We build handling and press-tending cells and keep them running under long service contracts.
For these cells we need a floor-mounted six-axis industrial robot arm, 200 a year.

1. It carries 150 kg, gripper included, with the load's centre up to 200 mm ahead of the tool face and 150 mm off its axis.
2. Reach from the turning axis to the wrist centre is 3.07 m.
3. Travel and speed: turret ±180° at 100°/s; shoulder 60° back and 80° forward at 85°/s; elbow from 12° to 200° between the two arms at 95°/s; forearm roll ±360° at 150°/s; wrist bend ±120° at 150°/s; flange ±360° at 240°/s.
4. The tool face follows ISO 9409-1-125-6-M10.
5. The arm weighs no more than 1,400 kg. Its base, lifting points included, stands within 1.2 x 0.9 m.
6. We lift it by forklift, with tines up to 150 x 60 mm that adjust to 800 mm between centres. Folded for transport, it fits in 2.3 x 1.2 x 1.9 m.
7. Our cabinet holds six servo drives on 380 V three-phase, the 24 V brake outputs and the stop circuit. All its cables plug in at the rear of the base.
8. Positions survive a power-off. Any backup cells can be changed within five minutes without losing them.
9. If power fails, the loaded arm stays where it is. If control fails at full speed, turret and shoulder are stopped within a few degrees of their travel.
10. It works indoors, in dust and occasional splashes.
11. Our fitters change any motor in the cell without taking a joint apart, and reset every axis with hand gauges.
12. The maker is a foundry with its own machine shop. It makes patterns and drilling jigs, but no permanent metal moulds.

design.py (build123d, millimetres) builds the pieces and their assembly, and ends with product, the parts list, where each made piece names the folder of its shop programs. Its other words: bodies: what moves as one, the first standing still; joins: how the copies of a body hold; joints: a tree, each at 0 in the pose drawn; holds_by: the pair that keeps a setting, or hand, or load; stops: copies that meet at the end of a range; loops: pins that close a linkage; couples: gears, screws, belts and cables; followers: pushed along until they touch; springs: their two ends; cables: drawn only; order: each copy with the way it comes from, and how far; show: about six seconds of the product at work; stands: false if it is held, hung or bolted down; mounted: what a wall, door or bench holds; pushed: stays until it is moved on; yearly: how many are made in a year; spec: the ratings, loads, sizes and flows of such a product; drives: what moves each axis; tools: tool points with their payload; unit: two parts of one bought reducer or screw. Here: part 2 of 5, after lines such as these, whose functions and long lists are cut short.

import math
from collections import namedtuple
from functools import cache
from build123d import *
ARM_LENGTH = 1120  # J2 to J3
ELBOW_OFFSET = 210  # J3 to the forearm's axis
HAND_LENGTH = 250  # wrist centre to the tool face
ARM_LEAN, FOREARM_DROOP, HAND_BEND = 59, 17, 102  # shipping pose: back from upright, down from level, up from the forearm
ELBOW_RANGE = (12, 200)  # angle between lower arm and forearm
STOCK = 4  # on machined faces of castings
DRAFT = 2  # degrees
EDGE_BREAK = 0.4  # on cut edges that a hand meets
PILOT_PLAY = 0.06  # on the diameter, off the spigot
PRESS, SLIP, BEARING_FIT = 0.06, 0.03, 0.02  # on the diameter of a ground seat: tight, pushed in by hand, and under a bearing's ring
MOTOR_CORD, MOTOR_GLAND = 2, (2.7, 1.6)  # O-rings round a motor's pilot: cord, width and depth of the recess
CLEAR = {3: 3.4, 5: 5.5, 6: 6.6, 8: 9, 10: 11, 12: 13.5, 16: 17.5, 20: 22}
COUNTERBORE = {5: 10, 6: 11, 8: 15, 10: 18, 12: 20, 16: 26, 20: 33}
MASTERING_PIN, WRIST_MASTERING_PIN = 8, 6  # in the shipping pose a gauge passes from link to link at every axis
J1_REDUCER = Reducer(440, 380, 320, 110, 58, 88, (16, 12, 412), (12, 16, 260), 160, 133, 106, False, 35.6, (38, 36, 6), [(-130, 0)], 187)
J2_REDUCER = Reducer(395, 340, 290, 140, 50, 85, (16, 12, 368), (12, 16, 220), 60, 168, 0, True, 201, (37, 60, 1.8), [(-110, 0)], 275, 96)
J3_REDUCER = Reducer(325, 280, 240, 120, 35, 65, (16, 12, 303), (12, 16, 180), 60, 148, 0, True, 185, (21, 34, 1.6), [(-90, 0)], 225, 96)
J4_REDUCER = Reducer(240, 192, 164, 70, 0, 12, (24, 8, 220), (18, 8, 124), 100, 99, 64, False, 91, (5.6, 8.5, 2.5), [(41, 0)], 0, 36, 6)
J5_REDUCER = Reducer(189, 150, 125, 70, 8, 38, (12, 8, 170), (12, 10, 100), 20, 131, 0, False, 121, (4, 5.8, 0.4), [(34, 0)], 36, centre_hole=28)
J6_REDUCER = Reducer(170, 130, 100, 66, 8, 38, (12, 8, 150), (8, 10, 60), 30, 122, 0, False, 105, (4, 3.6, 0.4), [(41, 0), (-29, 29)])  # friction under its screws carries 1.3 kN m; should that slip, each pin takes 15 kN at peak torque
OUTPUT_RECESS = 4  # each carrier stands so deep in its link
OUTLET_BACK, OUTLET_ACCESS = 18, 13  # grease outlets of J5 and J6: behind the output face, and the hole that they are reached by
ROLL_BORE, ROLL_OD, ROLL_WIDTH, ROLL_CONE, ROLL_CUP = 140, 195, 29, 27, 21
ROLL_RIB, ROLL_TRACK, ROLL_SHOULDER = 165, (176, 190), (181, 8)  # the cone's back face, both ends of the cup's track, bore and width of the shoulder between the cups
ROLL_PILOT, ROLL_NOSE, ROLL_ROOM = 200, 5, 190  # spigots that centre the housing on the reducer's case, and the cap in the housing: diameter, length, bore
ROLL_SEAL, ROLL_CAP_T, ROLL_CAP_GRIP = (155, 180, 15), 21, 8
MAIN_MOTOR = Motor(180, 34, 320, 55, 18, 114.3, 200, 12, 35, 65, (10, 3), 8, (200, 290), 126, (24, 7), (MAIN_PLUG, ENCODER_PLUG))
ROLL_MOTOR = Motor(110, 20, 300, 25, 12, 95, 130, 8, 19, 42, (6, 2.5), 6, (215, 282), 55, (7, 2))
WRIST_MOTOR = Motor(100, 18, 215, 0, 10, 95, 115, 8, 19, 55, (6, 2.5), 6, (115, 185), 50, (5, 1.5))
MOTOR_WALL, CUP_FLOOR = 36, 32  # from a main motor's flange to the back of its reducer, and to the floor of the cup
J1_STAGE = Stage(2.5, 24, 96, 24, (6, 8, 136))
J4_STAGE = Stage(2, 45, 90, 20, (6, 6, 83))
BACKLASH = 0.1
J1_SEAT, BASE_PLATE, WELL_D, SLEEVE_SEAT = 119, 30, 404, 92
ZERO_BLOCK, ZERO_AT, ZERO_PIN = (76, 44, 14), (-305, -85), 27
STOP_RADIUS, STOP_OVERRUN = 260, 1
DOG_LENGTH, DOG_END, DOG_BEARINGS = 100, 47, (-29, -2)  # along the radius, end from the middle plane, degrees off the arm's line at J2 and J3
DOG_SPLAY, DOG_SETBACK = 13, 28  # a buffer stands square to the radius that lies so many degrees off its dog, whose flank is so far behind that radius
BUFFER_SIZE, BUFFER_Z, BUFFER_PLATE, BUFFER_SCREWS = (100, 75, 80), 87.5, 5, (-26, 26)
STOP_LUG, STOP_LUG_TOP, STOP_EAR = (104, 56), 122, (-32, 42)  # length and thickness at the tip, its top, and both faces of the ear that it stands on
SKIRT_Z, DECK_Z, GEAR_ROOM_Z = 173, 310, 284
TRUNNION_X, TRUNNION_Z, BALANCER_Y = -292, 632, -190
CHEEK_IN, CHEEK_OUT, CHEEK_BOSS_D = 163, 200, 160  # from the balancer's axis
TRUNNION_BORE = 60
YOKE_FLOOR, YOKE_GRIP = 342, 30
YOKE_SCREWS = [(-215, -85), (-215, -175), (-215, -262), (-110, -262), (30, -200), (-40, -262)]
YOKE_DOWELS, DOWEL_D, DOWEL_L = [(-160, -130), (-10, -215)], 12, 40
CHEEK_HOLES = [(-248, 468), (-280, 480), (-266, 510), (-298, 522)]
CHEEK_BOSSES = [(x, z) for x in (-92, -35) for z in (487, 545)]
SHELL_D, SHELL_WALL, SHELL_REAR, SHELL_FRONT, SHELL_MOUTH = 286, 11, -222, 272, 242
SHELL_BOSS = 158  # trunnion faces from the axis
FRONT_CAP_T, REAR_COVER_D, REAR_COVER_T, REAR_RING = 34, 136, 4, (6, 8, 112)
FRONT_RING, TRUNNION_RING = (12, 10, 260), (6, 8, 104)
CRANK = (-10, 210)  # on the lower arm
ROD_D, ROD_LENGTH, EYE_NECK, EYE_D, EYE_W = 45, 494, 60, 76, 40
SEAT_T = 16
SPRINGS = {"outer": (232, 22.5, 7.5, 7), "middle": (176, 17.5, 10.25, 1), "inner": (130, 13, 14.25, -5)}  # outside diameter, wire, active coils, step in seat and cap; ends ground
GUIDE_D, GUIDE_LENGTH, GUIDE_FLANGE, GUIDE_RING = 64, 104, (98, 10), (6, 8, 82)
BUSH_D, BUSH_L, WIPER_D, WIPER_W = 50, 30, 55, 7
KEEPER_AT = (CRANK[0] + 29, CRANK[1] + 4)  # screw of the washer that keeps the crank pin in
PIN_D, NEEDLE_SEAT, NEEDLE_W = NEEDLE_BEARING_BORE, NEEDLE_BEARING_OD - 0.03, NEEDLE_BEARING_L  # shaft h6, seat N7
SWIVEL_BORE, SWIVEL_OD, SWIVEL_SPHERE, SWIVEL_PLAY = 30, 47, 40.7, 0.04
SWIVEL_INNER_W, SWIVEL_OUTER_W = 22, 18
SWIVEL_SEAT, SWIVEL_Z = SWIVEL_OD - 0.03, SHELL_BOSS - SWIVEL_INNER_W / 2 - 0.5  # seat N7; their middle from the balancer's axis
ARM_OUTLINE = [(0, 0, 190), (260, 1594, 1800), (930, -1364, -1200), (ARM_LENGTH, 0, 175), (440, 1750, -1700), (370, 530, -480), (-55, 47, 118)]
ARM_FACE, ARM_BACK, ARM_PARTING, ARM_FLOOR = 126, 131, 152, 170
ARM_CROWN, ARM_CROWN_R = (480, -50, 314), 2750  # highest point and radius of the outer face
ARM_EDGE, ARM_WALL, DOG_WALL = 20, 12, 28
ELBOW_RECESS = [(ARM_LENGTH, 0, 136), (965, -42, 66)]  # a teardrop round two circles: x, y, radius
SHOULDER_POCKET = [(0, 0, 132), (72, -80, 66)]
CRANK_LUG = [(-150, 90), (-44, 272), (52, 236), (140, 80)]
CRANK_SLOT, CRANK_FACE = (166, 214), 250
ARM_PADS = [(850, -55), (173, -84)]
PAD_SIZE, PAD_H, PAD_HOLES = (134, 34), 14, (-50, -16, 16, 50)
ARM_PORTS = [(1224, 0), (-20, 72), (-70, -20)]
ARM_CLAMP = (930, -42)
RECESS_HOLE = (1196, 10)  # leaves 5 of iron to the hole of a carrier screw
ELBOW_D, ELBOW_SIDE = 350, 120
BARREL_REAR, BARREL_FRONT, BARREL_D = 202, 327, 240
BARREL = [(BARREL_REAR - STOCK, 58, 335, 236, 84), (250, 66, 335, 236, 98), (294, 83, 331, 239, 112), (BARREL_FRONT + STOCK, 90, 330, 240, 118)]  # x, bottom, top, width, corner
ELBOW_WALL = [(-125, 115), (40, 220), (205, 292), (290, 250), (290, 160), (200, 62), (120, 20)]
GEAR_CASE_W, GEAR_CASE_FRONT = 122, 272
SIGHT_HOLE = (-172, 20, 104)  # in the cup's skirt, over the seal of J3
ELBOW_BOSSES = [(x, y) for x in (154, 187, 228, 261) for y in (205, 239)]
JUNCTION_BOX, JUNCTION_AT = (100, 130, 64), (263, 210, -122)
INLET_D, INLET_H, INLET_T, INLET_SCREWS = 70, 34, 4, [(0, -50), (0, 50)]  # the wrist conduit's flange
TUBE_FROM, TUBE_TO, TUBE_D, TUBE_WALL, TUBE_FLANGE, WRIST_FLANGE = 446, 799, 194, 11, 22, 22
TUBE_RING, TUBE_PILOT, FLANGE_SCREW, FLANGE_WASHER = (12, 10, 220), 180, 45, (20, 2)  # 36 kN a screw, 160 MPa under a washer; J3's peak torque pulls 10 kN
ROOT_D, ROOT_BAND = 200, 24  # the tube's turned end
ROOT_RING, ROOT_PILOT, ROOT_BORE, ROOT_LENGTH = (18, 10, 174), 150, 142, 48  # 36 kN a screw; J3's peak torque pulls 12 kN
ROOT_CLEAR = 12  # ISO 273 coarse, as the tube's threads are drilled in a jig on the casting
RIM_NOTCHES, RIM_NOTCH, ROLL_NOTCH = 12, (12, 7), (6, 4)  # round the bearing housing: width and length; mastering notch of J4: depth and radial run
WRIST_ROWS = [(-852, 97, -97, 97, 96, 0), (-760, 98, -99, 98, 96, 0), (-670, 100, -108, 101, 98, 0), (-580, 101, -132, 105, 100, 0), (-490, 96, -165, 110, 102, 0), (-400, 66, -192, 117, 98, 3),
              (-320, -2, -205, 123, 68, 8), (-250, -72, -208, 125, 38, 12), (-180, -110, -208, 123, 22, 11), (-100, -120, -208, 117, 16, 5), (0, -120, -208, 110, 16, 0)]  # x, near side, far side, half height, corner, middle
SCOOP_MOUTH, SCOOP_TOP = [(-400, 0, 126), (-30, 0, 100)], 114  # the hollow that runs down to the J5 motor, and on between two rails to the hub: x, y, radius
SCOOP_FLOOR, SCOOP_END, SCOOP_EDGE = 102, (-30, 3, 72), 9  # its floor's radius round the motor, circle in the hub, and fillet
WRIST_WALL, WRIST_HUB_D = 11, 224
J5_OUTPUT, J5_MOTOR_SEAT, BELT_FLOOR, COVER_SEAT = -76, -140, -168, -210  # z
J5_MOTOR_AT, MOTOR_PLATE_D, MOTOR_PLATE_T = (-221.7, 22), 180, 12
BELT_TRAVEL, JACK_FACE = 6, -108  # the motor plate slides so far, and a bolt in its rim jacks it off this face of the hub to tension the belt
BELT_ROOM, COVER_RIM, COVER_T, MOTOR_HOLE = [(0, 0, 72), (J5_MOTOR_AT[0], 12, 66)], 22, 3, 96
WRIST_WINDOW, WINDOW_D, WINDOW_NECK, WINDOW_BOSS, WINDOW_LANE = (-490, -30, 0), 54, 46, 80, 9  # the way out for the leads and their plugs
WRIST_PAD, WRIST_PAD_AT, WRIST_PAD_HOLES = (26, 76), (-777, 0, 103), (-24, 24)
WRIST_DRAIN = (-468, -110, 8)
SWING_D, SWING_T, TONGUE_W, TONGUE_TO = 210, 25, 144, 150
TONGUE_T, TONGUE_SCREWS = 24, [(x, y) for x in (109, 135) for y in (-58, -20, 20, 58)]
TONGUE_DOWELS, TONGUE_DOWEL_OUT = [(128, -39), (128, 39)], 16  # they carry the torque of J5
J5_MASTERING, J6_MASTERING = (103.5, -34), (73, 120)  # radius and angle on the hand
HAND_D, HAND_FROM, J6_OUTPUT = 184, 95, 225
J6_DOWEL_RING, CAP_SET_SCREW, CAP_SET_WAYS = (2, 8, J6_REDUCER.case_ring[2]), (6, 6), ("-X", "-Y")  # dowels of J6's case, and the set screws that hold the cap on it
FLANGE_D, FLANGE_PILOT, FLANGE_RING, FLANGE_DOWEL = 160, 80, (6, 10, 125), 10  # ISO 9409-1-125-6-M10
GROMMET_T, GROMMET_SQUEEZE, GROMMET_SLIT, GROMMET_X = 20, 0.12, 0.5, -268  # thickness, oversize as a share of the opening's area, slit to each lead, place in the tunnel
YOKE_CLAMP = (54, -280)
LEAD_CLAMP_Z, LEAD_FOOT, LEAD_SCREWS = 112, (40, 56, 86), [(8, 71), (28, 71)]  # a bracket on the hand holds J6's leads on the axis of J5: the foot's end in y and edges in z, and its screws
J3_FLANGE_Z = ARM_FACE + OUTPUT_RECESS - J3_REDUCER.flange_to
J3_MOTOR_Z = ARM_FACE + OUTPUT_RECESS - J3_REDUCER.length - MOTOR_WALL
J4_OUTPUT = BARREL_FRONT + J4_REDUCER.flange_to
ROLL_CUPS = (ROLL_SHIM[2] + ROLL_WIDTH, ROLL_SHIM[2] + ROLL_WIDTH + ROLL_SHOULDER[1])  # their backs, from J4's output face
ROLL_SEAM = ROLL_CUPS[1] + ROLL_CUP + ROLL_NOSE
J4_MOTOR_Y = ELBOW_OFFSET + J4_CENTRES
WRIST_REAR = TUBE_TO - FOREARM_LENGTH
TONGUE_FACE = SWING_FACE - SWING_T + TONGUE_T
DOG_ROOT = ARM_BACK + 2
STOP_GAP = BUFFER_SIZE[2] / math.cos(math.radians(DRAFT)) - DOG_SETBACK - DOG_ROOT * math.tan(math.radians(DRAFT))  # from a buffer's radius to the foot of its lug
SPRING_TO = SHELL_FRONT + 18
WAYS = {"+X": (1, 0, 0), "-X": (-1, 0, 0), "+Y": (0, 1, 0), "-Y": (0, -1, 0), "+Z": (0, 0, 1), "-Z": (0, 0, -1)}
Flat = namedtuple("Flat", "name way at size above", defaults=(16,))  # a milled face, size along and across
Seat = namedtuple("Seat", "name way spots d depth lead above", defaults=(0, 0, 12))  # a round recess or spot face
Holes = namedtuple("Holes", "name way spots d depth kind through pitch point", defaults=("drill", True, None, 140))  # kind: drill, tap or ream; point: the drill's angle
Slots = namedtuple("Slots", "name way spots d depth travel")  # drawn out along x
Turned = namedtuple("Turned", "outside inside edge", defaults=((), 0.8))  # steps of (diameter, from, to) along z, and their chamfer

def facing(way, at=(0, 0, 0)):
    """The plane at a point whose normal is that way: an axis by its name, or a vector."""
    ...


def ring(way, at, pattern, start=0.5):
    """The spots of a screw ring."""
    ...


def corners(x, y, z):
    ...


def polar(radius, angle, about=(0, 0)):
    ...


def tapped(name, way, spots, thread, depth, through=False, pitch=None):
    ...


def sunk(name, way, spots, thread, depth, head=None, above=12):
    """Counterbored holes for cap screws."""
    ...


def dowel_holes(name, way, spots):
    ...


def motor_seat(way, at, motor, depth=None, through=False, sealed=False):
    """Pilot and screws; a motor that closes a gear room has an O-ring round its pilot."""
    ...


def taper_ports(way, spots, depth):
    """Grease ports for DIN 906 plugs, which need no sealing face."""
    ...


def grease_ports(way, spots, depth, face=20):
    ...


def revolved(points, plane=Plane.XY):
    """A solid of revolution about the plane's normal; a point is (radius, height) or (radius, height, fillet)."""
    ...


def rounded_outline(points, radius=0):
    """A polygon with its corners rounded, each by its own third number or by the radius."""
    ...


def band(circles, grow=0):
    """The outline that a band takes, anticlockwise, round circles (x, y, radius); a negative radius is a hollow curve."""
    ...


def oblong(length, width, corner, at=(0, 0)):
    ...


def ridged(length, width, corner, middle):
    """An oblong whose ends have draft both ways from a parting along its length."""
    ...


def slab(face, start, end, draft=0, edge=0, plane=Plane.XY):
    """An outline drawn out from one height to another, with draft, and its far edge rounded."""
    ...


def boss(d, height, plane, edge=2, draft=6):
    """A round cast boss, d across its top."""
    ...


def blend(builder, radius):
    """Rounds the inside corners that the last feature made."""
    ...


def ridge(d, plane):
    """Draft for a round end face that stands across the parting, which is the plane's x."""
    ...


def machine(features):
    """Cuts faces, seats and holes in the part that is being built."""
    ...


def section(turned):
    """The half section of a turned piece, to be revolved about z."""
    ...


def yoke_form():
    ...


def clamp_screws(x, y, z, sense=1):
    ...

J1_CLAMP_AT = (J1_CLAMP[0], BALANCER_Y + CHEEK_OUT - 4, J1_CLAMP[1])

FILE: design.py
YOKE_CUTS = [
    Flat("sole", "-Z", (-120, -165, DECK_Z), (390, 350)),
    Holes("yoke screws", "-Z", [(x, y, DECK_Z) for x, y in YOKE_SCREWS], CLEAR[16], YOKE_FLOOR - DECK_Z + 4),
    Holes("yoke dowels", "-Z", [(x, y, DECK_Z) for x, y in YOKE_DOWELS], DOWEL_D, DOWEL_L / 2 + 0.5, "ream", False),
    Holes("mastering hole", "-Z", [(ZERO_AT[0] + ZERO_PIN, ZERO_AT[1], DECK_Z)], MASTERING_PIN, YOKE_FLOOR - DECK_Z + 3, "ream"),
    tapped("clamp screw", "+Y", [J1_CLAMP_AT], 6, 12),
    Holes("clamping holes", "+Y", [(x, BALANCER_Y + CHEEK_OUT - 4, z) for x, z in CHEEK_HOLES], 20, CHEEK_OUT - CHEEK_IN - 6),
    Seat("screw faces", "+Z", [(x, y, DECK_Z + YOKE_GRIP) for x, y in YOKE_SCREWS], 34),
    Flat("bracket face", "+Z", (YOKE_CLAMP[0] - 18, YOKE_CLAMP[1], YOKE_FLOOR), (72, 82), 8),
    tapped("bracket screws", "+Z", clamp_screws(*YOKE_CLAMP, YOKE_FLOOR), 8, 15),
    *[feature for way, side in (("-Y", -1), ("+Y", 1)) for at in [(TRUNNION_X, BALANCER_Y + side * CHEEK_OUT, TRUNNION_Z)] for feature in (
        Seat("trunnion face", way, [at], CHEEK_BOSS_D - 8),
        Seat("trunnion bore", way, [at], TRUNNION_BORE, CHEEK_OUT - CHEEK_IN + 5, 1),
        tapped("trunnion screws", way, ring(way, at, TRUNNION_RING), 8, 18))],
    tapped("accessory holes", "-Y", [(x, BALANCER_Y - CHEEK_OUT - 9, z) for x, z in CHEEK_BOSSES], 10, 18),
    Holes("accessory hole vents", "-Y", [(x, BALANCER_Y - CHEEK_OUT - 9, z) for x, z in CHEEK_BOSSES], 8.5, 43),
]


@cache
def make_balancer_yoke():
    with BuildPart() as yoke:
        add(yoke_form())
        machine(YOKE_CUTS)
    return yoke.part


# ---- Balancer shell: x toward the crank, z along the trunnions
@cache
def shell_form():
    with BuildPart() as form:
        add(revolved([(0, SHELL_REAR - STOCK), (70, SHELL_REAR - STOCK), (76, SHELL_REAR + 1), (SHELL_D / 2, SHELL_REAR + 5, 20), (SHELL_D / 2, SHELL_FRONT + STOCK), (0, SHELL_FRONT + STOCK)], facing("+X")))
        for way, side in (("+Z", 1), ("-Z", -1)):
            add(boss(84, 40, facing(way, (0, 0, side * (SHELL_BOSS + 3))), 0, 15))
            blend(form, 10)
    return form.part


@cache
def shell_room():
    """Spring chamber."""
    inside, mouth = SHELL_D / 2 - SHELL_WALL, SHELL_MOUTH / 2 - 3
    return revolved([(0, SHELL_REAR - 10), (46, SHELL_REAR - 10), (45, SHELL_REAR + 7), (34, SHELL_REAR + 7), (34, SHELL_REAR + 20), (inside, SHELL_REAR + 20, 8), (inside, SHELL_FRONT - 70), (mouth, SHELL_FRONT - 36), (mouth, SHELL_FRONT + 10), (0, SHELL_FRONT + 10)], facing("+X"))


SHELL_CUTS = [
    Seat("front face", "+X", [(SHELL_FRONT, 0, 0)], SHELL_D + 8),
    Seat("mouth", "+X", [(SHELL_FRONT, 0, 0)], SHELL_MOUTH, 50, 1),
    tapped("cap screws", "+X", ring("+X", (SHELL_FRONT, 0, 0), FRONT_RING), 10, 24),
    Seat("rear face", "-X", [(SHELL_REAR, 0, 0)], 156),
    tapped("cover screws", "-X", ring("-X", (SHELL_REAR, 0, 0), REAR_RING), 8, 20, True),
    *[feature for way, side in (("+Z", 1), ("-Z", -1)) for at in [(0, 0, side * SHELL_BOSS)] for feature in (
        Seat("trunnion face", way, [at], 96), Seat("bearing seat", way, [at], SWIVEL_SEAT, SHELL_BOSS - SHELL_D / 2 + SHELL_WALL + 4, 0.8))],  # through, to be honed in line
]


@cache
def make_balancer_shell():
    with BuildPart() as shell:
        add(shell_form())
        add(shell_room(), mode=Mode.SUBTRACT)
        machine(SHELL_CUTS)
    return shell.part


# ---- Lower arm
def crown_height(x, y):
    return round(ARM_CROWN[2] - math.dist((x, y), ARM_CROWN[:2]) ** 2 / (2 * ARM_CROWN_R))


def crown(wall=0):
    """All that lies under the lower arm's domed outer face."""
    radius = ARM_CROWN_R - wall
    with BuildPart(mode=Mode.PRIVATE) as dome:
        with BuildSketch(Plane.YZ):
            with BuildLine():
                ThreePointArc(polar(radius, 82), (0, radius), polar(radius, 98))
                Polyline(polar(radius, 98), polar(radius - 400, 98), polar(radius - 400, 82), polar(radius, 82))
            make_face()
        revolve(axis=Axis.Y, revolution_arc=44)
    return Pos(*ARM_CROWN[:2], ARM_CROWN[2] - ARM_CROWN_R) * Rot(0, -22, 0) * dome.part


DOG_AXES = [Pos(x, 0) * Rot(0, 0, line + bearing) for x, line, bearing in zip((0, ARM_LENGTH), (0, 180), DOG_BEARINGS)]
ARM_DOGS = [axis * Pos(STOP_RADIUS, 0) for axis in DOG_AXES]
DOG_FLANKS = [Rot(0, 0, side * DOG_SPLAY) * Pos(STOP_RADIUS, -side * DOG_SETBACK) * Rot(0, 0, 90 - 90 * side) for side in (1, -1)]
BUFFERS = [DOG_AXES[dog] * DOG_FLANKS[flank] * Pos(0, 0, DOG_ROOT) * Rot(-90 - DRAFT, 0, 0) * Pos(0, DOG_ROOT - BUFFER_Z) for dog, flank in ((0, 0), (0, 1), (1, 0))]


@cache
def arm_form():
    with BuildPart() as form:
        add(slab(band(ARM_OUTLINE), ARM_PARTING, 330, 3.5))
        add(crown(), mode=Mode.INTERSECT)
        fillet(form.faces().sort_by_distance(ARM_CROWN)[0].edges(), ARM_EDGE)
        add(slab(band(ARM_OUTLINE), ARM_PARTING, ARM_BACK, 3.5, 12))
        add(slab(rounded_outline(CRANK_LUG, 22), ARM_PARTING, CRANK_FACE + 2, DRAFT, 8))
        blend(form, 10)
        add(slab(rounded_outline(CRANK_LUG, 22), ARM_PARTING, ARM_BACK + 1, DRAFT, 6))
        for circles in (ELBOW_RECESS, SHOULDER_POCKET):
            add(slab(band(circles, 5), 320, ARM_FLOOR, 4, 12), mode=Mode.SUBTRACT)
        outer_face = form.faces().sort_by_distance(ARM_CROWN)[0]
        fillet([edge for wire in outer_face.inner_wires() for edge in wire.edges()], 6)
        for x, reducer in ((0, J2_REDUCER), (ARM_LENGTH, J3_REDUCER)):
            add(boss(reducer.carrier + 20, 24, facing("-Z", (x, 0, ARM_FACE - STOCK)), 0))
        for axis in DOG_AXES:
            add(axis * slab(rounded_outline([tuple((flank * Pos(end * DOG_LENGTH / 2, 0)).position)[:2] for flank in DOG_FLANKS for end in (1, -1)], 5), DOG_ROOT, DOG_END, DRAFT))
            blend(form, 6)
        for x, y in ARM_PADS:
            top = crown_height(x, y) + PAD_H
            add(slab(oblong(PAD_SIZE[1] + 8, PAD_SIZE[0] + 8, 18, (x, y)), top - 24, top, 10, 3))
            blend(form, 5)
        add(boss(34, 20, facing("+Z", (ARM_LENGTH, 0, ARM_FLOOR + 16)), 8, 20))
        blend(form, 10)
        for x, y in ARM_PORTS:
            add(boss(22, 18, facing("+Z", (x, y, ARM_FLOOR + 14)), 0, 10))
            blend(form, 4)
    return form.part


@cache
def arm_room():
    """The hollow from pocket to recess, which the harness runs through."""
    with BuildPart() as room:
        add(slab(band(ARM_OUTLINE, -ARM_WALL), ARM_BACK + ARM_WALL, 330, 3.5))
        add(crown(ARM_WALL), mode=Mode.INTERSECT)
        fillet(room.faces().sort_by_distance(ARM_CROWN)[0].edges() + room.faces().sort_by(Axis.Z)[0].edges(), 9)
        add(slab(rounded_outline([(40, -110), (120, -230), (860, -230), (1010, -90), (1010, 50), (880, 160), (200, 160), (100, 20)]), 100, 340), mode=Mode.INTERSECT)
        for x, d, floor in ((0, 380, ARM_FLOOR), (ARM_LENGTH, 440, ARM_FLOOR - 2)):  # at the shoulder the floor keeps the carrier's screw holes blind
            add(boss(d, 40, facing("+Z", (x, 0, floor)), 0, 30), mode=Mode.SUBTRACT)
        for dog in ARM_DOGS:  # the wall is thicker behind each dog
            add(dog * boss(DOG_LENGTH + 14, DOG_WALL - ARM_WALL + 2, facing("+Z", (0, 0, ARM_BACK + DOG_WALL)), 0, 55), mode=Mode.SUBTRACT)
    return room.part


@cache
def crank_slot():
    """The gap between the crank's two lugs, in which eye and rod swing clear until the buffer is pressed home."""
    return slab(rounded_outline([(-230, 86), (-60, 158), (-10, 166), (70, 146), (200, 100), (200, 310), (-230, 310)]), *CRANK_SLOT)


ARM_CUTS = [
    *[feature for x, reducer in ((0, J2_REDUCER), (ARM_LENGTH, J3_REDUCER)) for feature in (
        Seat("hub face", "-Z", [(x, 0, ARM_FACE)], reducer.carrier + 30),
        Seat("carrier seat", "-Z", [(x, 0, ARM_FACE)], reducer.carrier, OUTPUT_RECESS, 1),
        dowel_holes("carrier dowel", "-Z", [(x + u, v, ARM_FACE + OUTPUT_RECESS) for u, v in reducer.dowels]),
        tapped("carrier screws", "-Z", ring("-Z", (x, 0, ARM_FACE + OUTPUT_RECESS), reducer.carrier_ring), 16, 28))],
    Holes("mastering holes", "-Z", [tuple((dog * Pos(0, 0, DOG_END)).position) for dog in ARM_DOGS], MASTERING_PIN, 12, "ream", False),
    *[tapped("buffer screws", tuple(Plane(place).z_dir), [tuple((place * Pos(x, 0)).position) for x in BUFFER_SCREWS], 8, 14) for place in BUFFERS],
    tapped("recess hole", "+Z", [(*RECESS_HOLE, ARM_FLOOR)], 8, 12),
    Holes("pin seat vent", "+Z", [(*CRANK, CRANK_FACE)], 20, CRANK_FACE - ARM_BACK),
    Seat("crank pin face", "+Z", [(*CRANK, CRANK_FACE)], 52),
    Seat("keeper face", "+Z", [(*KEEPER_AT, CRANK_FACE)], 32),
    tapped("keeper screw", "+Z", [(*KEEPER_AT, CRANK_FACE)], 6, 12),
    Seat("crank pin bore", "+Z", [(*CRANK, CRANK_FACE)], PIN_D + 2, 40, 0.8),
    Seat("crank pin seat", "+Z", [(*CRANK, CRANK_SLOT[0])], PIN_D - 4, 28),
    Flat("bracket face", "+Z", (ARM_CLAMP[0] + 24, ARM_CLAMP[1], ARM_FLOOR - 4), (58, 82), 14),
    tapped("bracket screws", "+Z", clamp_screws(*ARM_CLAMP, ARM_FLOOR - 4, -1), 8, 15),
    Holes("bracket screw vents", "+Z", clamp_screws(*ARM_CLAMP, ARM_FLOOR - 4, -1), 6.75, ARM_FLOOR - 4 - ARM_BACK),
    *[tapped("accessory holes", "+Z", [(x, y + step, crown_height(x, y) + PAD_H) for step in PAD_HOLES if (abs(step) > 30) == (thread > 8)], thread, 14) for x, y in ARM_PADS for thread in (10, 8)],
    *grease_ports("+Z", [(x, y, ARM_FLOOR + 12) for x, y in ARM_PORTS], ARM_FLOOR + 16 - ARM_FACE, 30),
]


@cache
def make_lower_arm():
    with BuildPart() as arm:
        add(arm_form())
        add([arm_room(), crank_slot()], mode=Mode.SUBTRACT)
        machine(ARM_CUTS)
    return arm.part


# ---- Elbow housing
FOLD = 90 - ARM_LEAN - FOREARM_DROOP
J3_STOP, J3_MASTERING = DOG_BEARINGS[1] + DOG_SPLAY - ELBOW_RANGE[0] + STOP_OVERRUN, polar(STOP_RADIUS, DOG_BEARINGS[1] - FOLD)


@cache
def elbow_form():
    r = ELBOW_D / 2
    with BuildPart() as form:
        add(revolved([(0, J3_MOTOR_Z - STOCK), (130, J3_MOTOR_Z - STOCK), (136, J3_MOTOR_Z + 2), (r - 2, J3_MOTOR_Z + 2, 8), (r, 0), (r - 2.5, ELBOW_SIDE, 3), (0, ELBOW_SIDE)]))
        loft([Plane.YZ.offset(x) * ridged(top - bottom, width, corner, (top + bottom) / 2) for x, bottom, top, width, corner in BARREL])
        add(slab(ridged(190, GEAR_CASE_W, 20, J4_MOTOR_Y + GEAR_CASE_W / 2 - 94), BARREL_REAR - STOCK, GEAR_CASE_FRONT, DRAFT, 14, Plane.YZ))
        blend(form, 10)
        add(slab(rounded_outline(ELBOW_WALL, 30), 92, ELBOW_SIDE - 1, 6, 10))
        add([slab(rounded_outline([(110, 48), (215, 62), (215, 170), (60, 150)]), 0, face, DRAFT) for face in (-14, 10)])  # web and rib from cup to barrel
        add(slab(rounded_outline([(110, 20), (235, 70), (235, 94), (110, 78)]), 0, 100, DRAFT))
        root, tip = (STOP_RADIUS + side * STOP_LUG[0] / 2 for side in (-1, 1))
        add(slab(Rot(0, 0, J3_STOP) * rounded_outline([(root, STOP_GAP), (tip, STOP_GAP), (tip - 10, 110), (tip - 30, 174), (root, 174)], 5), 0, ELBOW_SIDE - 3, DRAFT))  # stop lug
        add(slab(band([(*J3_MASTERING, 16), (STOP_RADIUS, STOP_GAP + 14, 28)]), 0, STOP_EAR[1], DRAFT, 3))  # mastering ear
        add(slab(oblong(JUNCTION_BOX[0] + 8, JUNCTION_BOX[1] + 8, 14, JUNCTION_AT[:2]), -80, JUNCTION_AT[2] - 3, 4))
        blend(form, 5)
        for x, y in ELBOW_BOSSES:
            add(boss(21, 18, facing("+Z", (x, y, ELBOW_SIDE + 10)), 2, 10))
            blend(form, 2.5)
    return form.part


@cache
def elbow_rooms():
    """Cup of J3 and gear room of J4."""
    skirt, cup, bore = J3_REDUCER.flange / 2 + 3, J3_REDUCER.pilot / 2 - STOCK, J4_REDUCER.pilot / 2 - STOCK
    wheel = J4_STAGE.module * (J4_STAGE.wheel + 2) / 2 + 2 * STOCK
    with BuildPart() as gears:
        add(revolved([(0, BARREL_REAR + 16), (wheel, BARREL_REAR + 16, 3), (wheel, GEAR_CASE_FRONT - 10), (bore, GEAR_CASE_FRONT + 10), (bore, BARREL_FRONT + 10), (0, BARREL_FRONT + 10)], facing("+X", (0, ELBOW_OFFSET, 0))))
        add(revolved([(0, BARREL_REAR - 10), (43, BARREL_REAR - 10), (43, BARREL_REAR + 12), (50, BARREL_REAR + 12), (50, GEAR_CASE_FRONT - 14, 4), (0, GEAR_CASE_FRONT - 14)], facing("+X", (0, J4_MOTOR_Y, 0))))
    return [revolved([(0, J3_MOTOR_Z + CUP_FLOOR), (cup - 1, J3_MOTOR_Z + CUP_FLOOR, 6), (cup + 1, J3_FLANGE_Z + STOCK), (skirt, J3_FLANGE_Z + STOCK), (skirt + 1.5, ELBOW_SIDE + 10), (0, ELBOW_SIDE + 10)]), gears.part]


J4_MOUTH = (BARREL_FRONT, ELBOW_OFFSET, 0)
JUNCTION_SCREWS = [(x, y) for x, y, _ in corners(JUNCTION_BOX[0] / 2 - 9, JUNCTION_BOX[1] / 2 - 9, 0)]
J3_PORTS = [(0, side * 112, J3_MOTOR_Z) for side in (-1, 1)]
ELBOW_EARTH = (48, 112, J3_MOTOR_Z)
J4_PORT, J4_VENT = (BARREL_REAR + 36, J4_MOTOR_Y, 2 - GEAR_CASE_W / 2), (BARREL_REAR + 18, J4_MOTOR_Y + GEAR_CASE_W / 2, 0)
J4_OUTLET, INLET_AT = (BARREL_REAR - STOCK, ELBOW_OFFSET - 60, -55), (BARREL_REAR - STOCK, ELBOW_OFFSET, 0)
ELBOW_CUTS = [
    Seat("J3 motor face", "-Z", [(0, 0, J3_MOTOR_Z)], 274),
    *motor_seat("-Z", (0, 0, J3_MOTOR_Z), MAIN_MOTOR),
    Seat("seal seat", "-Z", [(0, 0, J3_MOTOR_Z + 5)], 80, 15, 1),
    Seat("input way", "-Z", [(0, 0, J3_MOTOR_Z)], 66, CUP_FLOOR + 3),
    *sunk("J3 case screws", "-Z", ring("-Z", (0, 0, J3_MOTOR_Z), J3_REDUCER.case_ring), 12, J3_FLANGE_Z - J3_MOTOR_Z + STOCK),
    *grease_ports("-Z", J3_PORTS, CUP_FLOOR + 1),
    *grease_ports("-Z", [J4_PORT], 14),
    *taper_ports("-X", [J4_OUTLET], 23),
    tapped("breather", "+Y", [J4_VENT], 10, 12, True, 1),
    Holes("sight hole", "-X", [SIGHT_HOLE], OUTLET_ACCESS, 12),
    tapped("inlet screws", "-X", [(INLET_AT[0], ELBOW_OFFSET + y, z) for y, z in INLET_SCREWS], 6, 10),
    tapped("earth screw", "-Z", [ELBOW_EARTH], 6, 13),
    Flat("junction box pad", "-Z", JUNCTION_AT, (JUNCTION_BOX[0] + 20, JUNCTION_BOX[1] + 20)),
    tapped("junction box screws", "-Z", [(JUNCTION_AT[0] + x, JUNCTION_AT[1] + y, JUNCTION_AT[2]) for x, y in JUNCTION_SCREWS], 6, 14),
    Seat("J3 flange face", "+Z", [(0, 0, J3_FLANGE_Z)], J3_REDUCER.flange + 3),
    Seat("J3 pilot", "+Z", [(0, 0, J3_FLANGE_Z)], J3_REDUCER.pilot, J3_REDUCER.length - J3_REDUCER.flange_to + 2, 1),
    Holes("mastering hole", "+Z", [(*J3_MASTERING, STOP_EAR[1])], MASTERING_PIN, STOP_EAR[1], "ream"),
    tapped("accessory holes", "+Z", [(x, y, ELBOW_SIDE + 10) for x, y in ELBOW_BOSSES], 8, 14),
    Seat("J4 flange face", "+X", [J4_MOUTH], BARREL_D + 14),
    Seat("J4 pilot", "+X", [J4_MOUTH], J4_REDUCER.pilot, J4_REDUCER.length - J4_REDUCER.flange_to + 2, 1),
    tapped("J4 case screws", "+X", ring("+X", J4_MOUTH, J4_REDUCER.case_ring), 8, 19),
    Flat("J4 motor face", "-X", (BARREL_REAR, J4_MOTOR_Y + 5, 0), (130, 134), 8),
    *motor_seat("-X", (BARREL_REAR, J4_MOTOR_Y, 0), ROLL_MOTOR, 16, sealed=True),
    Seat("pinion way", "-X", [(BARREL_REAR, J4_MOTOR_Y, 0)], ROLL_MOTOR.pilot, 14),
    Seat("seal face", "+X", [(BARREL_REAR + 14, ELBOW_OFFSET, 0)], 94),
    Seat("seal seat", "+X", [(BARREL_REAR + 14, ELBOW_OFFSET, 0)], 80, 9, 1, 4),
    Seat("sleeve way", "+X", [(BARREL_REAR + 14, ELBOW_OFFSET, 0)], 64, 20),
]


@cache
def make_elbow_housing():
    with BuildPart() as housing:
        add(elbow_form())
        add(elbow_rooms(), mode=Mode.SUBTRACT)
        machine(ELBOW_CUTS)
    return housing.part


# ---- Forearm tube: z along the forearm, from its root
TUBE_LENGTH = TUBE_TO - TUBE_FROM


@cache
def tube_form():
    flange, root, stock = BARREL_D + 6, ROOT_D + 6, 1.5
    back, face = TUBE_LENGTH - TUBE_FLANGE - stock, TUBE_LENGTH + stock
    with BuildPart() as form:
        add(revolved([(0, -stock), (root / 2, -stock), (root / 2, ROOT_BAND - 10), (TUBE_D / 2, ROOT_BAND + 10, 40), (TUBE_D / 2, back), (flange / 2, back), (flange / 2, face), (0, face)]))
        add([ridge(d, facing(way, (0, 0, z))) for d, way, z in ((root, "-Z", -stock), (flange, "-Z", back), (flange, "+Z", face))])
    return form.part


def tube_room(beyond=10):
    """The wall thickens inward at the root, for its screws."""
    bore = TUBE_D / 2 - TUBE_WALL
    return revolved([(0, -beyond - 4), (ROOT_BORE / 2, -beyond), (ROOT_BORE / 2, ROOT_LENGTH, 10), (bore, 2 * ROOT_LENGTH, 40), (bore, TUBE_LENGTH + beyond), (0, TUBE_LENGTH + beyond + 4)])


def tube_end(pilot, rim, *behind):
    """What the lathe takes off an end of the tube, as (radius, depth)."""
    return [(pilot / 2 - 8, 6), (pilot / 2, 6), (pilot / 2, 1), (pilot / 2 + 1, 0), (rim / 2 - 1, 0), (rim / 2, 1), *behind, (BARREL_D, behind[-1][1]), (BARREL_D, -10), (pilot / 2 - 8, -10)]


TUBE_DOWELS = [(ROOT_RING[2] / 2, 0, 0), (*polar(TUBE_RING[2] / 2, 180 / TUBE_RING[0]), TUBE_LENGTH)]
TUBE_CUTS = [
    tapped("root screws", "-Z", ring("-Z", (0, 0, 0), ROOT_RING), ROOT_RING[1], 38),
    Holes("free lengths of the root screws", "-Z", ring("-Z", (0, 0, 0), ROOT_RING), ROOT_CLEAR, 13, through=False),
    Holes("wrist screws", "+Z", ring("+Z", (0, 0, TUBE_LENGTH), TUBE_RING, 0), CLEAR[TUBE_RING[1]], TUBE_FLANGE),
    *[dowel_holes("flange dowel", way, [dowel]) for way, dowel in zip(("-Z", "+Z"), TUBE_DOWELS)],
]


@cache
def make_forearm_tube():
    flange_back = [(BARREL_D / 2, TUBE_FLANGE - EDGE_BREAK), (BARREL_D / 2 - EDGE_BREAK, TUBE_FLANGE), (TUBE_D / 2 + 1.5, TUBE_FLANGE), (TUBE_D / 2 + 1.5, TUBE_FLANGE + 6)]
    with BuildPart() as tube:
        add(tube_form())
        add(tube_room(), mode=Mode.SUBTRACT)
        add(revolved(tube_end(ROOT_PILOT, ROOT_D, (ROOT_D / 2, ROOT_BAND + 6))), mode=Mode.SUBTRACT)
        add(revolved(tube_end(TUBE_PILOT, BARREL_D, *flange_back), facing("-Z", (0, 0, TUBE_LENGTH))), mode=Mode.SUBTRACT)
        machine(TUBE_CUTS)
    return tube.part


# ---- Wrist body: a tube that sweeps out into one arm on the far side
def wrist_tube(wall=0):
    scoop = [Pos(0, 0, z) * band(circles, 1.3 * wall) for z, circles in ((J5_MOTOR_SEAT + 2 - wall, [(*J5_MOTOR_AT, SCOOP_FLOOR), SCOOP_END]), (SCOOP_TOP, SCOOP_MOUTH))]
    with BuildPart(mode=Mode.PRIVATE) as tube:
        loft([Plane.YZ.offset(x) * oblong(2 * (half - wall), near - far - 2 * wall, corner - wall, (middle, (near + far) / 2)) for x, near, far, half, corner, middle in WRIST_ROWS])
        with BuildPart(mode=Mode.SUBTRACT) as hollow:
            loft(scoop)
            fillet(hollow.faces().sort_by(Axis.Z)[0].edges(), SCOOP_EDGE + wall)
        if not wall:  # the scoop's rim, as far as it stands outside the hub
            fillet(tube.edges(Select.NEW).filter_by(lambda edge: edge.center().X < SCOOP_END[0] / 2), 3)
    return tube.part

@cache
def wrist_form():
    hub = WRIST_HUB_D / 2
    with BuildPart() as form:
        add(wrist_tube())
        add(revolved([(0, -STOCK), (BARREL_D / 2, -STOCK), (BARREL_D / 2, WRIST_FLANGE, 1), (0, WRIST_FLANGE + 2)], facing("+X", (WRIST_REAR, 0, 0))))
        blend(form, 4)
        add(revolved([(0, COVER_SEAT + 1), (hub + 2.5, COVER_SEAT + 1, 15), (hub - 1, J5_OUTPUT - 5), (0, J5_OUTPUT - 5)]))
        blend(form, 2.5)
        add(slab(band(BELT_ROOM, COVER_RIM + 2), COVER_SEAT + 14, COVER_SEAT - 3, 6))
        add(slab(oblong(*WRIST_PAD, 8, WRIST_PAD_AT[:2]), 84, WRIST_PAD_AT[2] + 2, 8, 3))  # accessory pad
        blend(form, 5)
    return form.part


@cache
def wrist_rooms():
    """Hollow of the tube, cup of J5 and belt room."""
    with BuildPart() as tube:
        add(wrist_tube(WRIST_WALL))
        split(bisect_by=Plane.YZ.offset(-294), keep=Keep.BOTTOM)
        add(boss(MOTOR_PLATE_D + 2 * WRIST_WALL, 200, facing("+Z", (*J5_MOTOR_AT, 0)), 0, 0), mode=Mode.SUBTRACT)
        add(boss(TUBE_D - 2 * WRIST_WALL - 4, 40, facing("-X", (WRIST_REAR - 12, 0, 0)), 0, 0))
        add(boss(WINDOW_BOSS, 158, facing("-X", WRIST_WINDOW).offset(8), 3, 0), mode=Mode.SUBTRACT)
        add(revolved([(0, -16), (WINDOW_NECK / 2, -16), (WINDOW_NECK / 2, 0), (WINDOW_D / 2, 0), (WINDOW_D / 2, GROMMET_T - 6), (WINDOW_D / 2 + 3, GROMMET_T + 2), (WINDOW_D / 2 + 3, 110), (0, 110)], facing("+X", WRIST_WINDOW)))
    step, floor = J5_OUTPUT - J5_REDUCER.flange_to + 3, J5_OUTPUT - J5_REDUCER.length - 6
    cup = revolved([(0, floor + 3), (26, floor + 3), (29, floor), (J5_REDUCER.pilot / 2 - 4, floor), (J5_REDUCER.pilot / 2 - 3, step), (J5_REDUCER.flange / 2 - 3, step), (J5_REDUCER.flange / 2 - 2, J5_OUTPUT), (0, J5_OUTPUT)])
    with BuildPart() as belt:
        add(slab(band(BELT_ROOM), COVER_SEAT - 8, J5_MOTOR_SEAT - 18, DRAFT, 5))
        add(boss(MOTOR_HOLE - 2 * STOCK, 40, facing("+Z", (*J5_MOTOR_AT, J5_MOTOR_SEAT + 10)), 0, 0))
        add(boss(J5_REDUCER.pilot + 16, 40, facing("-Z", (0, 0, BELT_FLOOR - 2)), 5), mode=Mode.SUBTRACT)
    return [tube.part, cup, belt.part]


J5_MOUTH = (0, 0, J5_OUTPUT - J5_REDUCER.flange_from)
J5_STEP = (0, 0, J5_OUTPUT - J5_REDUCER.flange_to)
PLATE_RING, PLATE_START = (4, 6, 160), 0.25
J5_SEAL, J5_SEAL_GAP = (0, 0, BELT_FLOOR + 12), 1  # the seal's back stands clear of the bearing's turning ring
J5_INLET = (0, WRIST_HUB_D / 2 + 1, J5_OUTPUT - J5_REDUCER.length - 5)
COVER_SCREWS = [polar(r + COVER_RIM / 2 + 1, angle + turn, (x, y)) for (x, y, r), angle in zip(BELT_ROOM, (-3, 177)) for turn in (-90, -30, 30, 90)]
WRIST_CUTS = [
    Flat("cover face", "-Z", (-110, 0, COVER_SEAT), (430, 240)),
    tapped("cover screws", "-Z", [(x, y, COVER_SEAT) for x, y in COVER_SCREWS], 5, 15),
    Seat("bearing face", "-Z", [(0, 0, BELT_FLOOR)], 136),
    Seat("bearing seat", "-Z", [(0, 0, BELT_FLOOR)], 41.98, 12, 0.5),
    Seat("seal seat", "-Z", [J5_SEAL], 35, 9),
    Seat("hub face", "+Z", [J5_MOUTH], WRIST_HUB_D + 8),
    Seat("J5 flange room", "+Z", [J5_MOUTH], J5_REDUCER.flange + 3, J5_REDUCER.flange_to - J5_REDUCER.flange_from, 1),
    Seat("J5 pilot", "+Z", [J5_STEP], J5_REDUCER.pilot, J5_REDUCER.length - J5_REDUCER.flange_to + 1, 1),
    tapped("J5 case screws", "+Z", ring("+Z", J5_STEP, J5_REDUCER.case_ring), 8, 20),
    Seat("motor plate face", "+Z", [(*J5_MOTOR_AT, J5_MOTOR_SEAT)], MOTOR_PLATE_D + BELT_TRAVEL + 1, 0, 0, 50),
    Seat("motor plate pilot", "+Z", [(*J5_MOTOR_AT, J5_MOTOR_SEAT)], MOTOR_HOLE, 22, 1),
    tapped("motor plate screws", "+Z", ring("+Z", (*J5_MOTOR_AT, J5_MOTOR_SEAT), PLATE_RING, PLATE_START), 6, 14),
    Flat("jack face", "+Z", (JACK_FACE - 20, J5_MOTOR_AT[1], J5_MOTOR_SEAT), (40, 36), 60),
    Holes("mastering hole", "+Z", [(*polar(J5_MASTERING[0], J5_MASTERING[1] + HAND_BEND), J5_MOUTH[2])], WRIST_MASTERING_PIN, 10, "ream", False),
    Flat("accessory pad", "+Z", WRIST_PAD_AT, (WRIST_PAD[0] + 14, WRIST_PAD[1] + 14)),
    tapped("accessory holes", "+Z", [(WRIST_PAD_AT[0], y, WRIST_PAD_AT[2]) for y in WRIST_PAD_HOLES], 6, 10),
    Holes("drain", "-Y", [WRIST_DRAIN], 6, 14),
    *taper_ports("+Y", [J5_INLET], 46),
    Holes("outlet access", "-Y", [(0, -WRIST_HUB_D / 2, J5_OUTPUT - OUTLET_BACK)], OUTLET_ACCESS, 18),
    Seat("rear face", "-X", [(WRIST_REAR, 0, 0)], BARREL_D + 8),
    Seat("rear pilot", "-X", [(WRIST_REAR, 0, 0)], TUBE_PILOT, 6, 1),
    tapped("wrist screws", "-X", ring("-X", (WRIST_REAR, 0, 0), TUBE_RING, 0), TUBE_RING[1], WRIST_FLANGE, True),
    dowel_holes("flange dowel", "-X", [(WRIST_REAR, *TUBE_DOWELS[1][:2])]),
]


@cache
def make_wrist_body():
    with BuildPart() as wrist:
        add(wrist_form())
        add(wrist_rooms(), mode=Mode.SUBTRACT)
        machine(WRIST_CUTS)
    return wrist.part


# ---- Gears. The J4 pair reaches 21 m/s and runs in an oil bath.
def tooth_gaps(module, teeth):
    """The gaps of an involute spur gear, 20 degrees, with a tooth on x."""
    pitch, base = module * teeth / 2, module * teeth / 2 * math.cos(math.radians(20))
    root, tip = pitch - 1.25 * module, pitch + 1.2 * module
    involute = lambda r: math.degrees(math.tan(a := math.acos(min(base / r, 1))) - a)
    half = lambda r: 90 / teeth + math.degrees(BACKLASH / 2 / pitch) + involute(r) - involute(pitch)
    radii = [max(root, base) + (tip - max(root, base)) * k / 4 for k in range(5)]
    with BuildSketch(mode=Mode.PRIVATE) as gap:
        with BuildLine():
            for side in (-1, 1):
                Spline(*[polar(r, side * half(r)) for r in radii])
                if base > root:
                    Line(polar(root, side * half(root)), polar(base, side * half(base)))
            for r in (root, tip):
                ThreePointArc(polar(r, -half(r)), (r, 0), polar(r, half(r)))
        make_face()
    return [Rot(0, 0, 360 / teeth * (k + 0.5)) * gap.face() for k in range(teeth)]


def wheel_blank(stage, reducer):
    return Turned([(stage.module * (stage.wheel + 2), 0, stage.width)], [(reducer.hub, 0, OUTPUT_RECESS), (reducer.bore + 2, OUTPUT_RECESS, stage.width)], 0.5)


def wheel_cuts(stage):
    return sunk("gear screws", "+Z", ring("+Z", (0, 0, stage.width), stage.ring), stage.ring[1], stage.width)


def centre_gear(stage, reducer):
    with BuildPart() as gear:
        revolve(section(wheel_blank(stage, reducer)), Axis.Z)
        machine(wheel_cuts(stage))
        extrude(tooth_gaps(stage.module, stage.wheel), stage.width, dir=(0, 0, 1), mode=Mode.SUBTRACT)
    return gear.part


SHAFT_SHOULDER, KEY_ROOM = 5, 0.3


def pinion_blank(stage, motor):
    end = motor.shaft_length + 0.5
    return Turned([(motor.shaft + 17, SHAFT_SHOULDER, end - stage.width - 5), (stage.module * (stage.pinion + 2), end - stage.width - 5, end)], [(motor.shaft, SHAFT_SHOULDER, end)], 0.5)


def keyway(d, key, low, high, room=KEY_ROOM, mode=Mode.SUBTRACT):
    """A DIN 6885 keyway, or the key itself, toward x."""
    with Locations((0, 0, low)):
        Box(d / 2 + key[1] + room, key[0], high - low, align=(Align.MIN, Align.CENTER, Align.MIN), mode=mode)


def pinion(stage, motor):
    blank = pinion_blank(stage, motor)
    _, low, high = blank.outside[1]
    with BuildPart() as gear:
        revolve(section(blank), Axis.Z)
        keyway(motor.shaft, motor.key, 0, high)
        extrude([Pos(0, 0, low) * gap for gap in tooth_gaps(stage.module, stage.pinion)], high - low, dir=(0, 0, 1), mode=Mode.SUBTRACT)
    return gear.part


def make_j1_centre_gear():
    return centre_gear(J1_STAGE, J1_REDUCER)


def make_j4_centre_gear():
    return centre_gear(J4_STAGE, J4_REDUCER)


def make_j1_pinion():
    return pinion(J1_STAGE, MAIN_MOTOR)


def make_j4_pinion():
    return pinion(J4_STAGE, ROLL_MOTOR)


# ---- Turned pieces
J1_SLEEVE_BORE, J1_SLEEVE_ENDS = 82, (J1_SEAT - 27, DECK_Z + 12)
J1_NOSE, J4_NOSE = (3.5, 10), (2.3, 6.5)  # DIN 3760 lead-ins for the lip seals
J1_SLEEVE = Turned([(SLEEVE_SEAT + PRESS, J1_SLEEVE_ENDS[0], J1_SEAT), (100, J1_SEAT, J1_SLEEVE_ENDS[1], J1_NOSE)], [(J1_SLEEVE_BORE, *J1_SLEEVE_ENDS)])
# The pieces of J4's spindle count z from the reducer's output face.
ADAPTER_REAR, ADAPTER_WEB, ADAPTER_BORE, J4_SLEEVE_SEAT, J4_SLEEVE_BORE = J4_REDUCER.spigot + 0.2, 28, 118, 54, 46
ADAPTER_SHOULDER, ADAPTER_FLANGE, ADAPTER_T = ROLL_CUPS[1] + ROLL_WIDTH, ROLL_SEAM + ROLL_CAP_T + 1.5, TUBE_FROM - J4_OUTPUT
J4_SLEEVE_ENDS = (BARREL_REAR - 6 - J4_OUTPUT, ADAPTER_WEB)
J4_SLEEVE = Turned([(60, J4_SLEEVE_ENDS[0], ADAPTER_REAR, 0.8, J4_NOSE), (J4_SLEEVE_SEAT + PRESS, ADAPTER_REAR, ADAPTER_WEB)], [(J4_SLEEVE_BORE, *J4_SLEEVE_ENDS)])
ADAPTER = Turned([(ROLL_BORE + BEARING_FIT, 0, ADAPTER_SHOULDER), (ROLL_SEAL[0], ADAPTER_SHOULDER, ADAPTER_FLANGE, 0.8, (1.2, 3)), (ROOT_D, ADAPTER_FLANGE, ADAPTER_T), (ROOT_PILOT - PILOT_PLAY, ADAPTER_T, ADAPTER_T + 5)],
                 [(J4_REDUCER.hub, 0, ADAPTER_REAR), (J4_SLEEVE_SEAT, ADAPTER_REAR, ADAPTER_WEB), (ADAPTER_BORE, ADAPTER_WEB, ADAPTER_T + 5)])
ADAPTER_CUTS = [
    Holes("root screws", "+Z", ring("+Z", (0, 0, ADAPTER_T), ROOT_RING), ROOT_CLEAR, ADAPTER_T - ADAPTER_FLANGE),
    dowel_holes("tube dowel", "+Z", [(*TUBE_DOWELS[0][:2], ADAPTER_T)]),
    Holes("root screw counterbores", "-Z", ring("-Z", (0, 0, ADAPTER_FLANGE), ROOT_RING), COUNTERBORE[ROOT_RING[1]], ROOT_RING[1] + 1, through=False, point=180),
    tapped("carrier screws", "-Z", ring("-Z", (0, 0, 0), J4_REDUCER.carrier_ring), J4_REDUCER.carrier_ring[1], 17),  # blind, so that no oil passes them
    dowel_holes("carrier dowel", "-Z", [(x, y, ADAPTER_REAR) for x, y in J4_REDUCER.dowels]),
    Slots("mastering notch", "+Z", [(-ROOT_D / 2, 0, ADAPTER_T)], MASTERING_PIN, ADAPTER_T - ADAPTER_FLANGE + 1, ROLL_NOTCH[1]),
]
ROLL_GLAND = ROLL_PILOT + 2 * MOTOR_GLAND[0]
ROLL_LEVELS = [0, MOTOR_GLAND[1], ROLL_NOSE + 0.5, *ROLL_CUPS, ROLL_SEAM - ROLL_NOSE, ROLL_SEAM - MOTOR_GLAND[1], ROLL_SEAM]
ROLL_BORES = [ROLL_GLAND, ROLL_PILOT, ROLL_OD - PRESS]
ROLL_HOUSING = Turned([(BARREL_D, 0, ROLL_SEAM)], list(zip([*ROLL_BORES, ROLL_SHOULDER[0], *ROLL_BORES[::-1]], ROLL_LEVELS, ROLL_LEVELS[1:])), 0.5)
ROLL_HOUSING_CUTS = [
    Holes("case screws", "+Z", ring("+Z", (0, 0, ROLL_SEAM), J4_REDUCER.case_ring), CLEAR[8], ROLL_SEAM),
    Seat("rim notches", "+Z", ring("+Z", (0, 0, ROLL_SEAM), (RIM_NOTCHES, 0, BARREL_D)), *RIM_NOTCH),
]
ROLL_FRONT, ROLL_SEAL_BACK = ROLL_SEAM + ROLL_CAP_T, ADAPTER_SHOULDER + 1 + ROLL_SEAL[2]
ROLL_CAP = Turned([(ROLL_PILOT - PILOT_PLAY, ROLL_SEAM - ROLL_NOSE + 0.5, ROLL_SEAM), (BARREL_D, ROLL_SEAM, ROLL_FRONT, 1.5)],
                  [(ROLL_ROOM, ROLL_SEAM - ROLL_NOSE + 0.5, ADAPTER_SHOULDER), (ROLL_SEAL[1], ADAPTER_SHOULDER, ROLL_SEAL_BACK), (ROLL_SEAL[0] + 3, ROLL_SEAL_BACK, ROLL_FRONT)], 0.5)
ROLL_CAP_CUTS = [*sunk("case screws", "+Z", ring("+Z", (0, 0, ROLL_FRONT), J4_REDUCER.case_ring), 8, ROLL_CAP_T, ROLL_CAP_T - ROLL_CAP_GRIP),
                 Slots("mastering notch", "+Z", [(-(BARREL_D + ROOT_D) / 4, 0, ROLL_FRONT)], MASTERING_PIN, ROLL_NOTCH[0], (BARREL_D - ROOT_D) / 2)]
CENTRING_RING = Turned([(TUBE_PILOT - PILOT_PLAY, -6, 5.8)], [(TUBE_PILOT - 16, -6, 5.8)])

THRUST = SHELL_BOSS + 0.3 - CHEEK_OUT
TRUNNION_CAP_T = 11
TRUNNION_PIN = Turned([(SWIVEL_BORE - SLIP, THRUST - SWIVEL_INNER_W - 1, THRUST), (TRUNNION_BORE - 0.04, THRUST, 0), (128, 0, TRUNNION_CAP_T), (78, TRUNNION_CAP_T, 17, 2), (60, 17, 20)])
TRUNNION_CUTS = [*sunk("cap screws", "+Z", ring("+Z", (0, 0, TRUNNION_CAP_T), TRUNNION_RING), 8, TRUNNION_CAP_T, 4), tapped("puller thread", "+Z", [(0, 0, 20)], 8, 14)]
CRANK_PIN_STEPS = Turned([(PIN_D - 4 - SLIP, CRANK_SLOT[0] - 28, CRANK_SLOT[0] + 2), (PIN_D, CRANK_SLOT[0] + 2, CRANK_SLOT[1]), (PIN_D + 2 - SLIP, CRANK_SLOT[1], CRANK_FACE)], (), 0.5)
CRANK_PIN_CUTS = [tapped("puller thread", "+Z", [(0, 0, CRANK_FACE)], 12, 18)]
ROD_THREAD, ROD_STUD, ROD_SOCKET, ROD_FLATS, ROD_FLATS_AT = 24, 34, 8, 36, 76  # the spanner flats never reach the guide
ROD = Turned([(ROD_D - 0.1, ROD_SOCKET, ROD_LENGTH), (ROD_THREAD - 4.4, ROD_LENGTH, ROD_LENGTH + 6), (ROD_THREAD, ROD_LENGTH + 6, ROD_LENGTH + ROD_STUD, 2)])
ROD_CUTS = [tapped("seat screw", "-Z", [(0, 0, ROD_SOCKET)], 20, 36), *[Flat("spanner flat", way, (side * ROD_FLATS / 2, 0, ROD_FLATS_AT), (70, 26)) for way, side in (("+X", 1), ("-X", -1))]]
SEAT_DIAMETERS = [SPRINGS["outer"][0], *(outer - 2 * wire - 2 for outer, wire, *_ in SPRINGS.values())]
SEAT_LEVELS = [-SEAT_T, *(-step for *_, step in SPRINGS.values()), 14]
SPRING_SEAT = Turned(list(zip(SEAT_DIAMETERS, SEAT_LEVELS, SEAT_LEVELS[1:])), [(CLEAR[20], -SEAT_T, ROD_SOCKET), (ROD_D, ROD_SOCKET, SEAT_LEVELS[-1])])
CAP_FLOOR, GUIDE_REAR = SPRING_TO - SHELL_FRONT, FRONT_CAP_T - GUIDE_LENGTH
CAP_LEVELS = [-8, *(CAP_FLOOR + SPRINGS["inner"][-1] - step for *_, step in SPRINGS.values()), FRONT_CAP_T]
CAP_BORES = [*(outer + 2 for outer, *_ in SPRINGS.values()), GUIDE_D]  # each spring has its own recess
FRONT_CAP = Turned([(SHELL_MOUTH - 0.2, -8, 0), (SHELL_D, 0, FRONT_CAP_T, 12)], list(zip(CAP_BORES, CAP_LEVELS, CAP_LEVELS[1:])))
FRONT_CAP_CUTS = [*sunk("cap screws", "+Z", ring("+Z", (0, 0, FRONT_CAP_T), FRONT_RING), 10, FRONT_CAP_T, 16),
                  tapped("guide screws", "+Z", ring("+Z", (0, 0, FRONT_CAP_T), GUIDE_RING), 8, FRONT_CAP_T - CAP_FLOOR, True)]
GUIDE_LEVELS, GUIDE_BACK = [GUIDE_REAR, GUIDE_REAR + BUSH_L, FRONT_CAP_T - WIPER_W - BUSH_L, FRONT_CAP_T - WIPER_W, FRONT_CAP_T], CAP_FLOOR - GUIDE_FLANGE[1]
ROD_GUIDE = Turned([(GUIDE_D, GUIDE_REAR, GUIDE_BACK), (GUIDE_FLANGE[0], GUIDE_BACK, CAP_FLOOR), (GUIDE_D - PILOT_PLAY, CAP_FLOOR, FRONT_CAP_T)],
                   list(zip((BUSH_D, ROD_D + 2, BUSH_D, WIPER_D), GUIDE_LEVELS, GUIDE_LEVELS[1:])), 0.5)
ROD_GUIDE_CUTS = [Holes("guide screws", "+Z", ring("+Z", (0, 0, CAP_FLOOR), GUIDE_RING), CLEAR[8], GUIDE_FLANGE[1])]

MOTOR_PLATE = Turned([(MOTOR_HOLE - BELT_TRAVEL - 1, -8, 0), (MOTOR_PLATE_D, 0, MOTOR_PLATE_T)], [(78, -8, MOTOR_PLATE_T - 5), (WRIST_MOTOR.pilot, MOTOR_PLATE_T - 5, MOTOR_PLATE_T)])
PLATE_SCREWS = ring("+Z", (0, 0, MOTOR_PLATE_T), PLATE_RING, PLATE_START)
MOTOR_PLATE_CUTS = [Slots("head slots", "+Z", PLATE_SCREWS, COUNTERBORE[6], 7, BELT_TRAVEL), Slots("screw slots", "+Z", [(x, y, z - 7) for x, y, z in PLATE_SCREWS], CLEAR[6], MOTOR_PLATE_T - 6, BELT_TRAVEL),
                    motor_seat("+Z", (0, 0, MOTOR_PLATE_T), WRIST_MOTOR, MOTOR_PLATE_T, True)[1], tapped("jack bolt", "+X", [(MOTOR_PLATE_D / 2, 0, MOTOR_PLATE_T / 2)], 6, 16)]
HAND_TO, J6_FLANGE = J6_OUTPUT - J6_REDUCER.flange_to, J6_OUTPUT - J6_REDUCER.flange_from
J6_SEAL, J6_FLOOR = HAND_FROM + 17, J6_OUTPUT - J6_REDUCER.length - 1
HAND_HOUSING = Turned([(HAND_D, HAND_FROM, HAND_TO)], [(WRIST_MOTOR.pilot, HAND_FROM, HAND_FROM + 5), (47, HAND_FROM + 5, J6_SEAL), (38, J6_SEAL, J6_FLOOR), (J6_REDUCER.pilot, J6_FLOOR, HAND_TO)])
J6_INLET, J6_DOWELS = (-HAND_D / 2, 0, HAND_FROM + 45), ring("+Z", (0, 0, HAND_TO), J6_DOWEL_RING)
HAND_CUTS = [
    Flat("tongue face", "-Y", (0, TONGUE_FACE, TONGUE_TO - 35), (176, 70), 45),
    tapped("tongue screws", "-Y", [(x, TONGUE_FACE, z) for z, x in TONGUE_SCREWS], 12, 27),
    Holes("tongue dowels", "-Y", [(x, TONGUE_FACE, z) for z, x in TONGUE_DOWELS], DOWEL_D, DOWEL_L - TONGUE_DOWEL_OUT, "ream", False),
    motor_seat("-Z", (0, 0, HAND_FROM), WRIST_MOTOR, 18)[1],
    tapped("lead bracket screws", "-Z", [(y, z, HAND_FROM) for y, z in LEAD_SCREWS], 6, 15),
    tapped("J6 case screws", "+Z", ring("+Z", (0, 0, HAND_TO), J6_REDUCER.case_ring), 8, 23),
    dowel_holes("J6 case dowels", "+Z", J6_DOWELS),
    Holes("mastering hole", "+Z", [(*polar(*J6_MASTERING), HAND_TO)], WRIST_MASTERING_PIN, 10, "ream", False),
    *taper_ports("-X", [J6_INLET], 75),
]
CAP_BORE, CAP_SET_Z = J6_REDUCER.flange + 0.1, (HAND_TO + J6_FLANGE) / 2
HAND_CAP = Turned([(HAND_D, HAND_TO + 0.5, HAND_LENGTH - 12, 6)], [(CAP_BORE, HAND_TO + 0.5, J6_FLANGE), (FLANGE_D + 5, J6_FLANGE, HAND_LENGTH - 12)])
HAND_CAP_CUTS = [*[tapped("set screw", way, [tuple(Vector(WAYS[way]) * HAND_D / 2 + (0, 0, CAP_SET_Z))], CAP_SET_SCREW[0], 8, True) for way in CAP_SET_WAYS],
                 Holes("outlet access", "+X", [(HAND_D / 2, 0, J6_OUTPUT - OUTLET_BACK)], OUTLET_ACCESS, 8)]
PILOT_FLOOR, FLANGE_T = HAND_LENGTH - 8, 18
TOOL_FLANGE = Turned([(110, J6_OUTPUT - OUTPUT_RECESS, HAND_LENGTH - FLANGE_T), (FLANGE_D, HAND_LENGTH - FLANGE_T, HAND_LENGTH)],
                     [(J6_REDUCER.carrier, J6_OUTPUT - OUTPUT_RECESS, J6_OUTPUT), (30, J6_OUTPUT, PILOT_FLOOR), (FLANGE_PILOT, PILOT_FLOOR, HAND_LENGTH)])
TOOL_FLANGE_CUTS = [
    *sunk("carrier screws", "+Z", ring("+Z", (0, 0, PILOT_FLOOR), J6_REDUCER.carrier_ring), 10, PILOT_FLOOR - J6_OUTPUT, above=2),
    tapped("tool screws", "+Z", ring("+Z", (0, 0, HAND_LENGTH), FLANGE_RING), 10, FLANGE_T, True),
    Holes("tool dowel", "+Z", [(FLANGE_RING[2] / 2, 0, HAND_LENGTH)], FLANGE_DOWEL, FLANGE_T, "ream"),
    Holes("mastering hole", "+Z", [(*polar(*J6_MASTERING), HAND_LENGTH)], WRIST_MASTERING_PIN, FLANGE_T, "ream"),
    dowel_holes("carrier dowels", "-Z", [(x, y, J6_OUTPUT) for x, y in J6_REDUCER.dowels]),
]


def turned_piece(steps, cuts=()):
    with BuildPart() as piece:
        revolve(section(steps), Axis.Z)
        machine(cuts)
    return piece.part


def make_j1_sleeve():
    return turned_piece(J1_SLEEVE)


def make_j4_sleeve():
    return turned_piece(J4_SLEEVE)


def make_forearm_adapter():
    return turned_piece(ADAPTER, ADAPTER_CUTS)
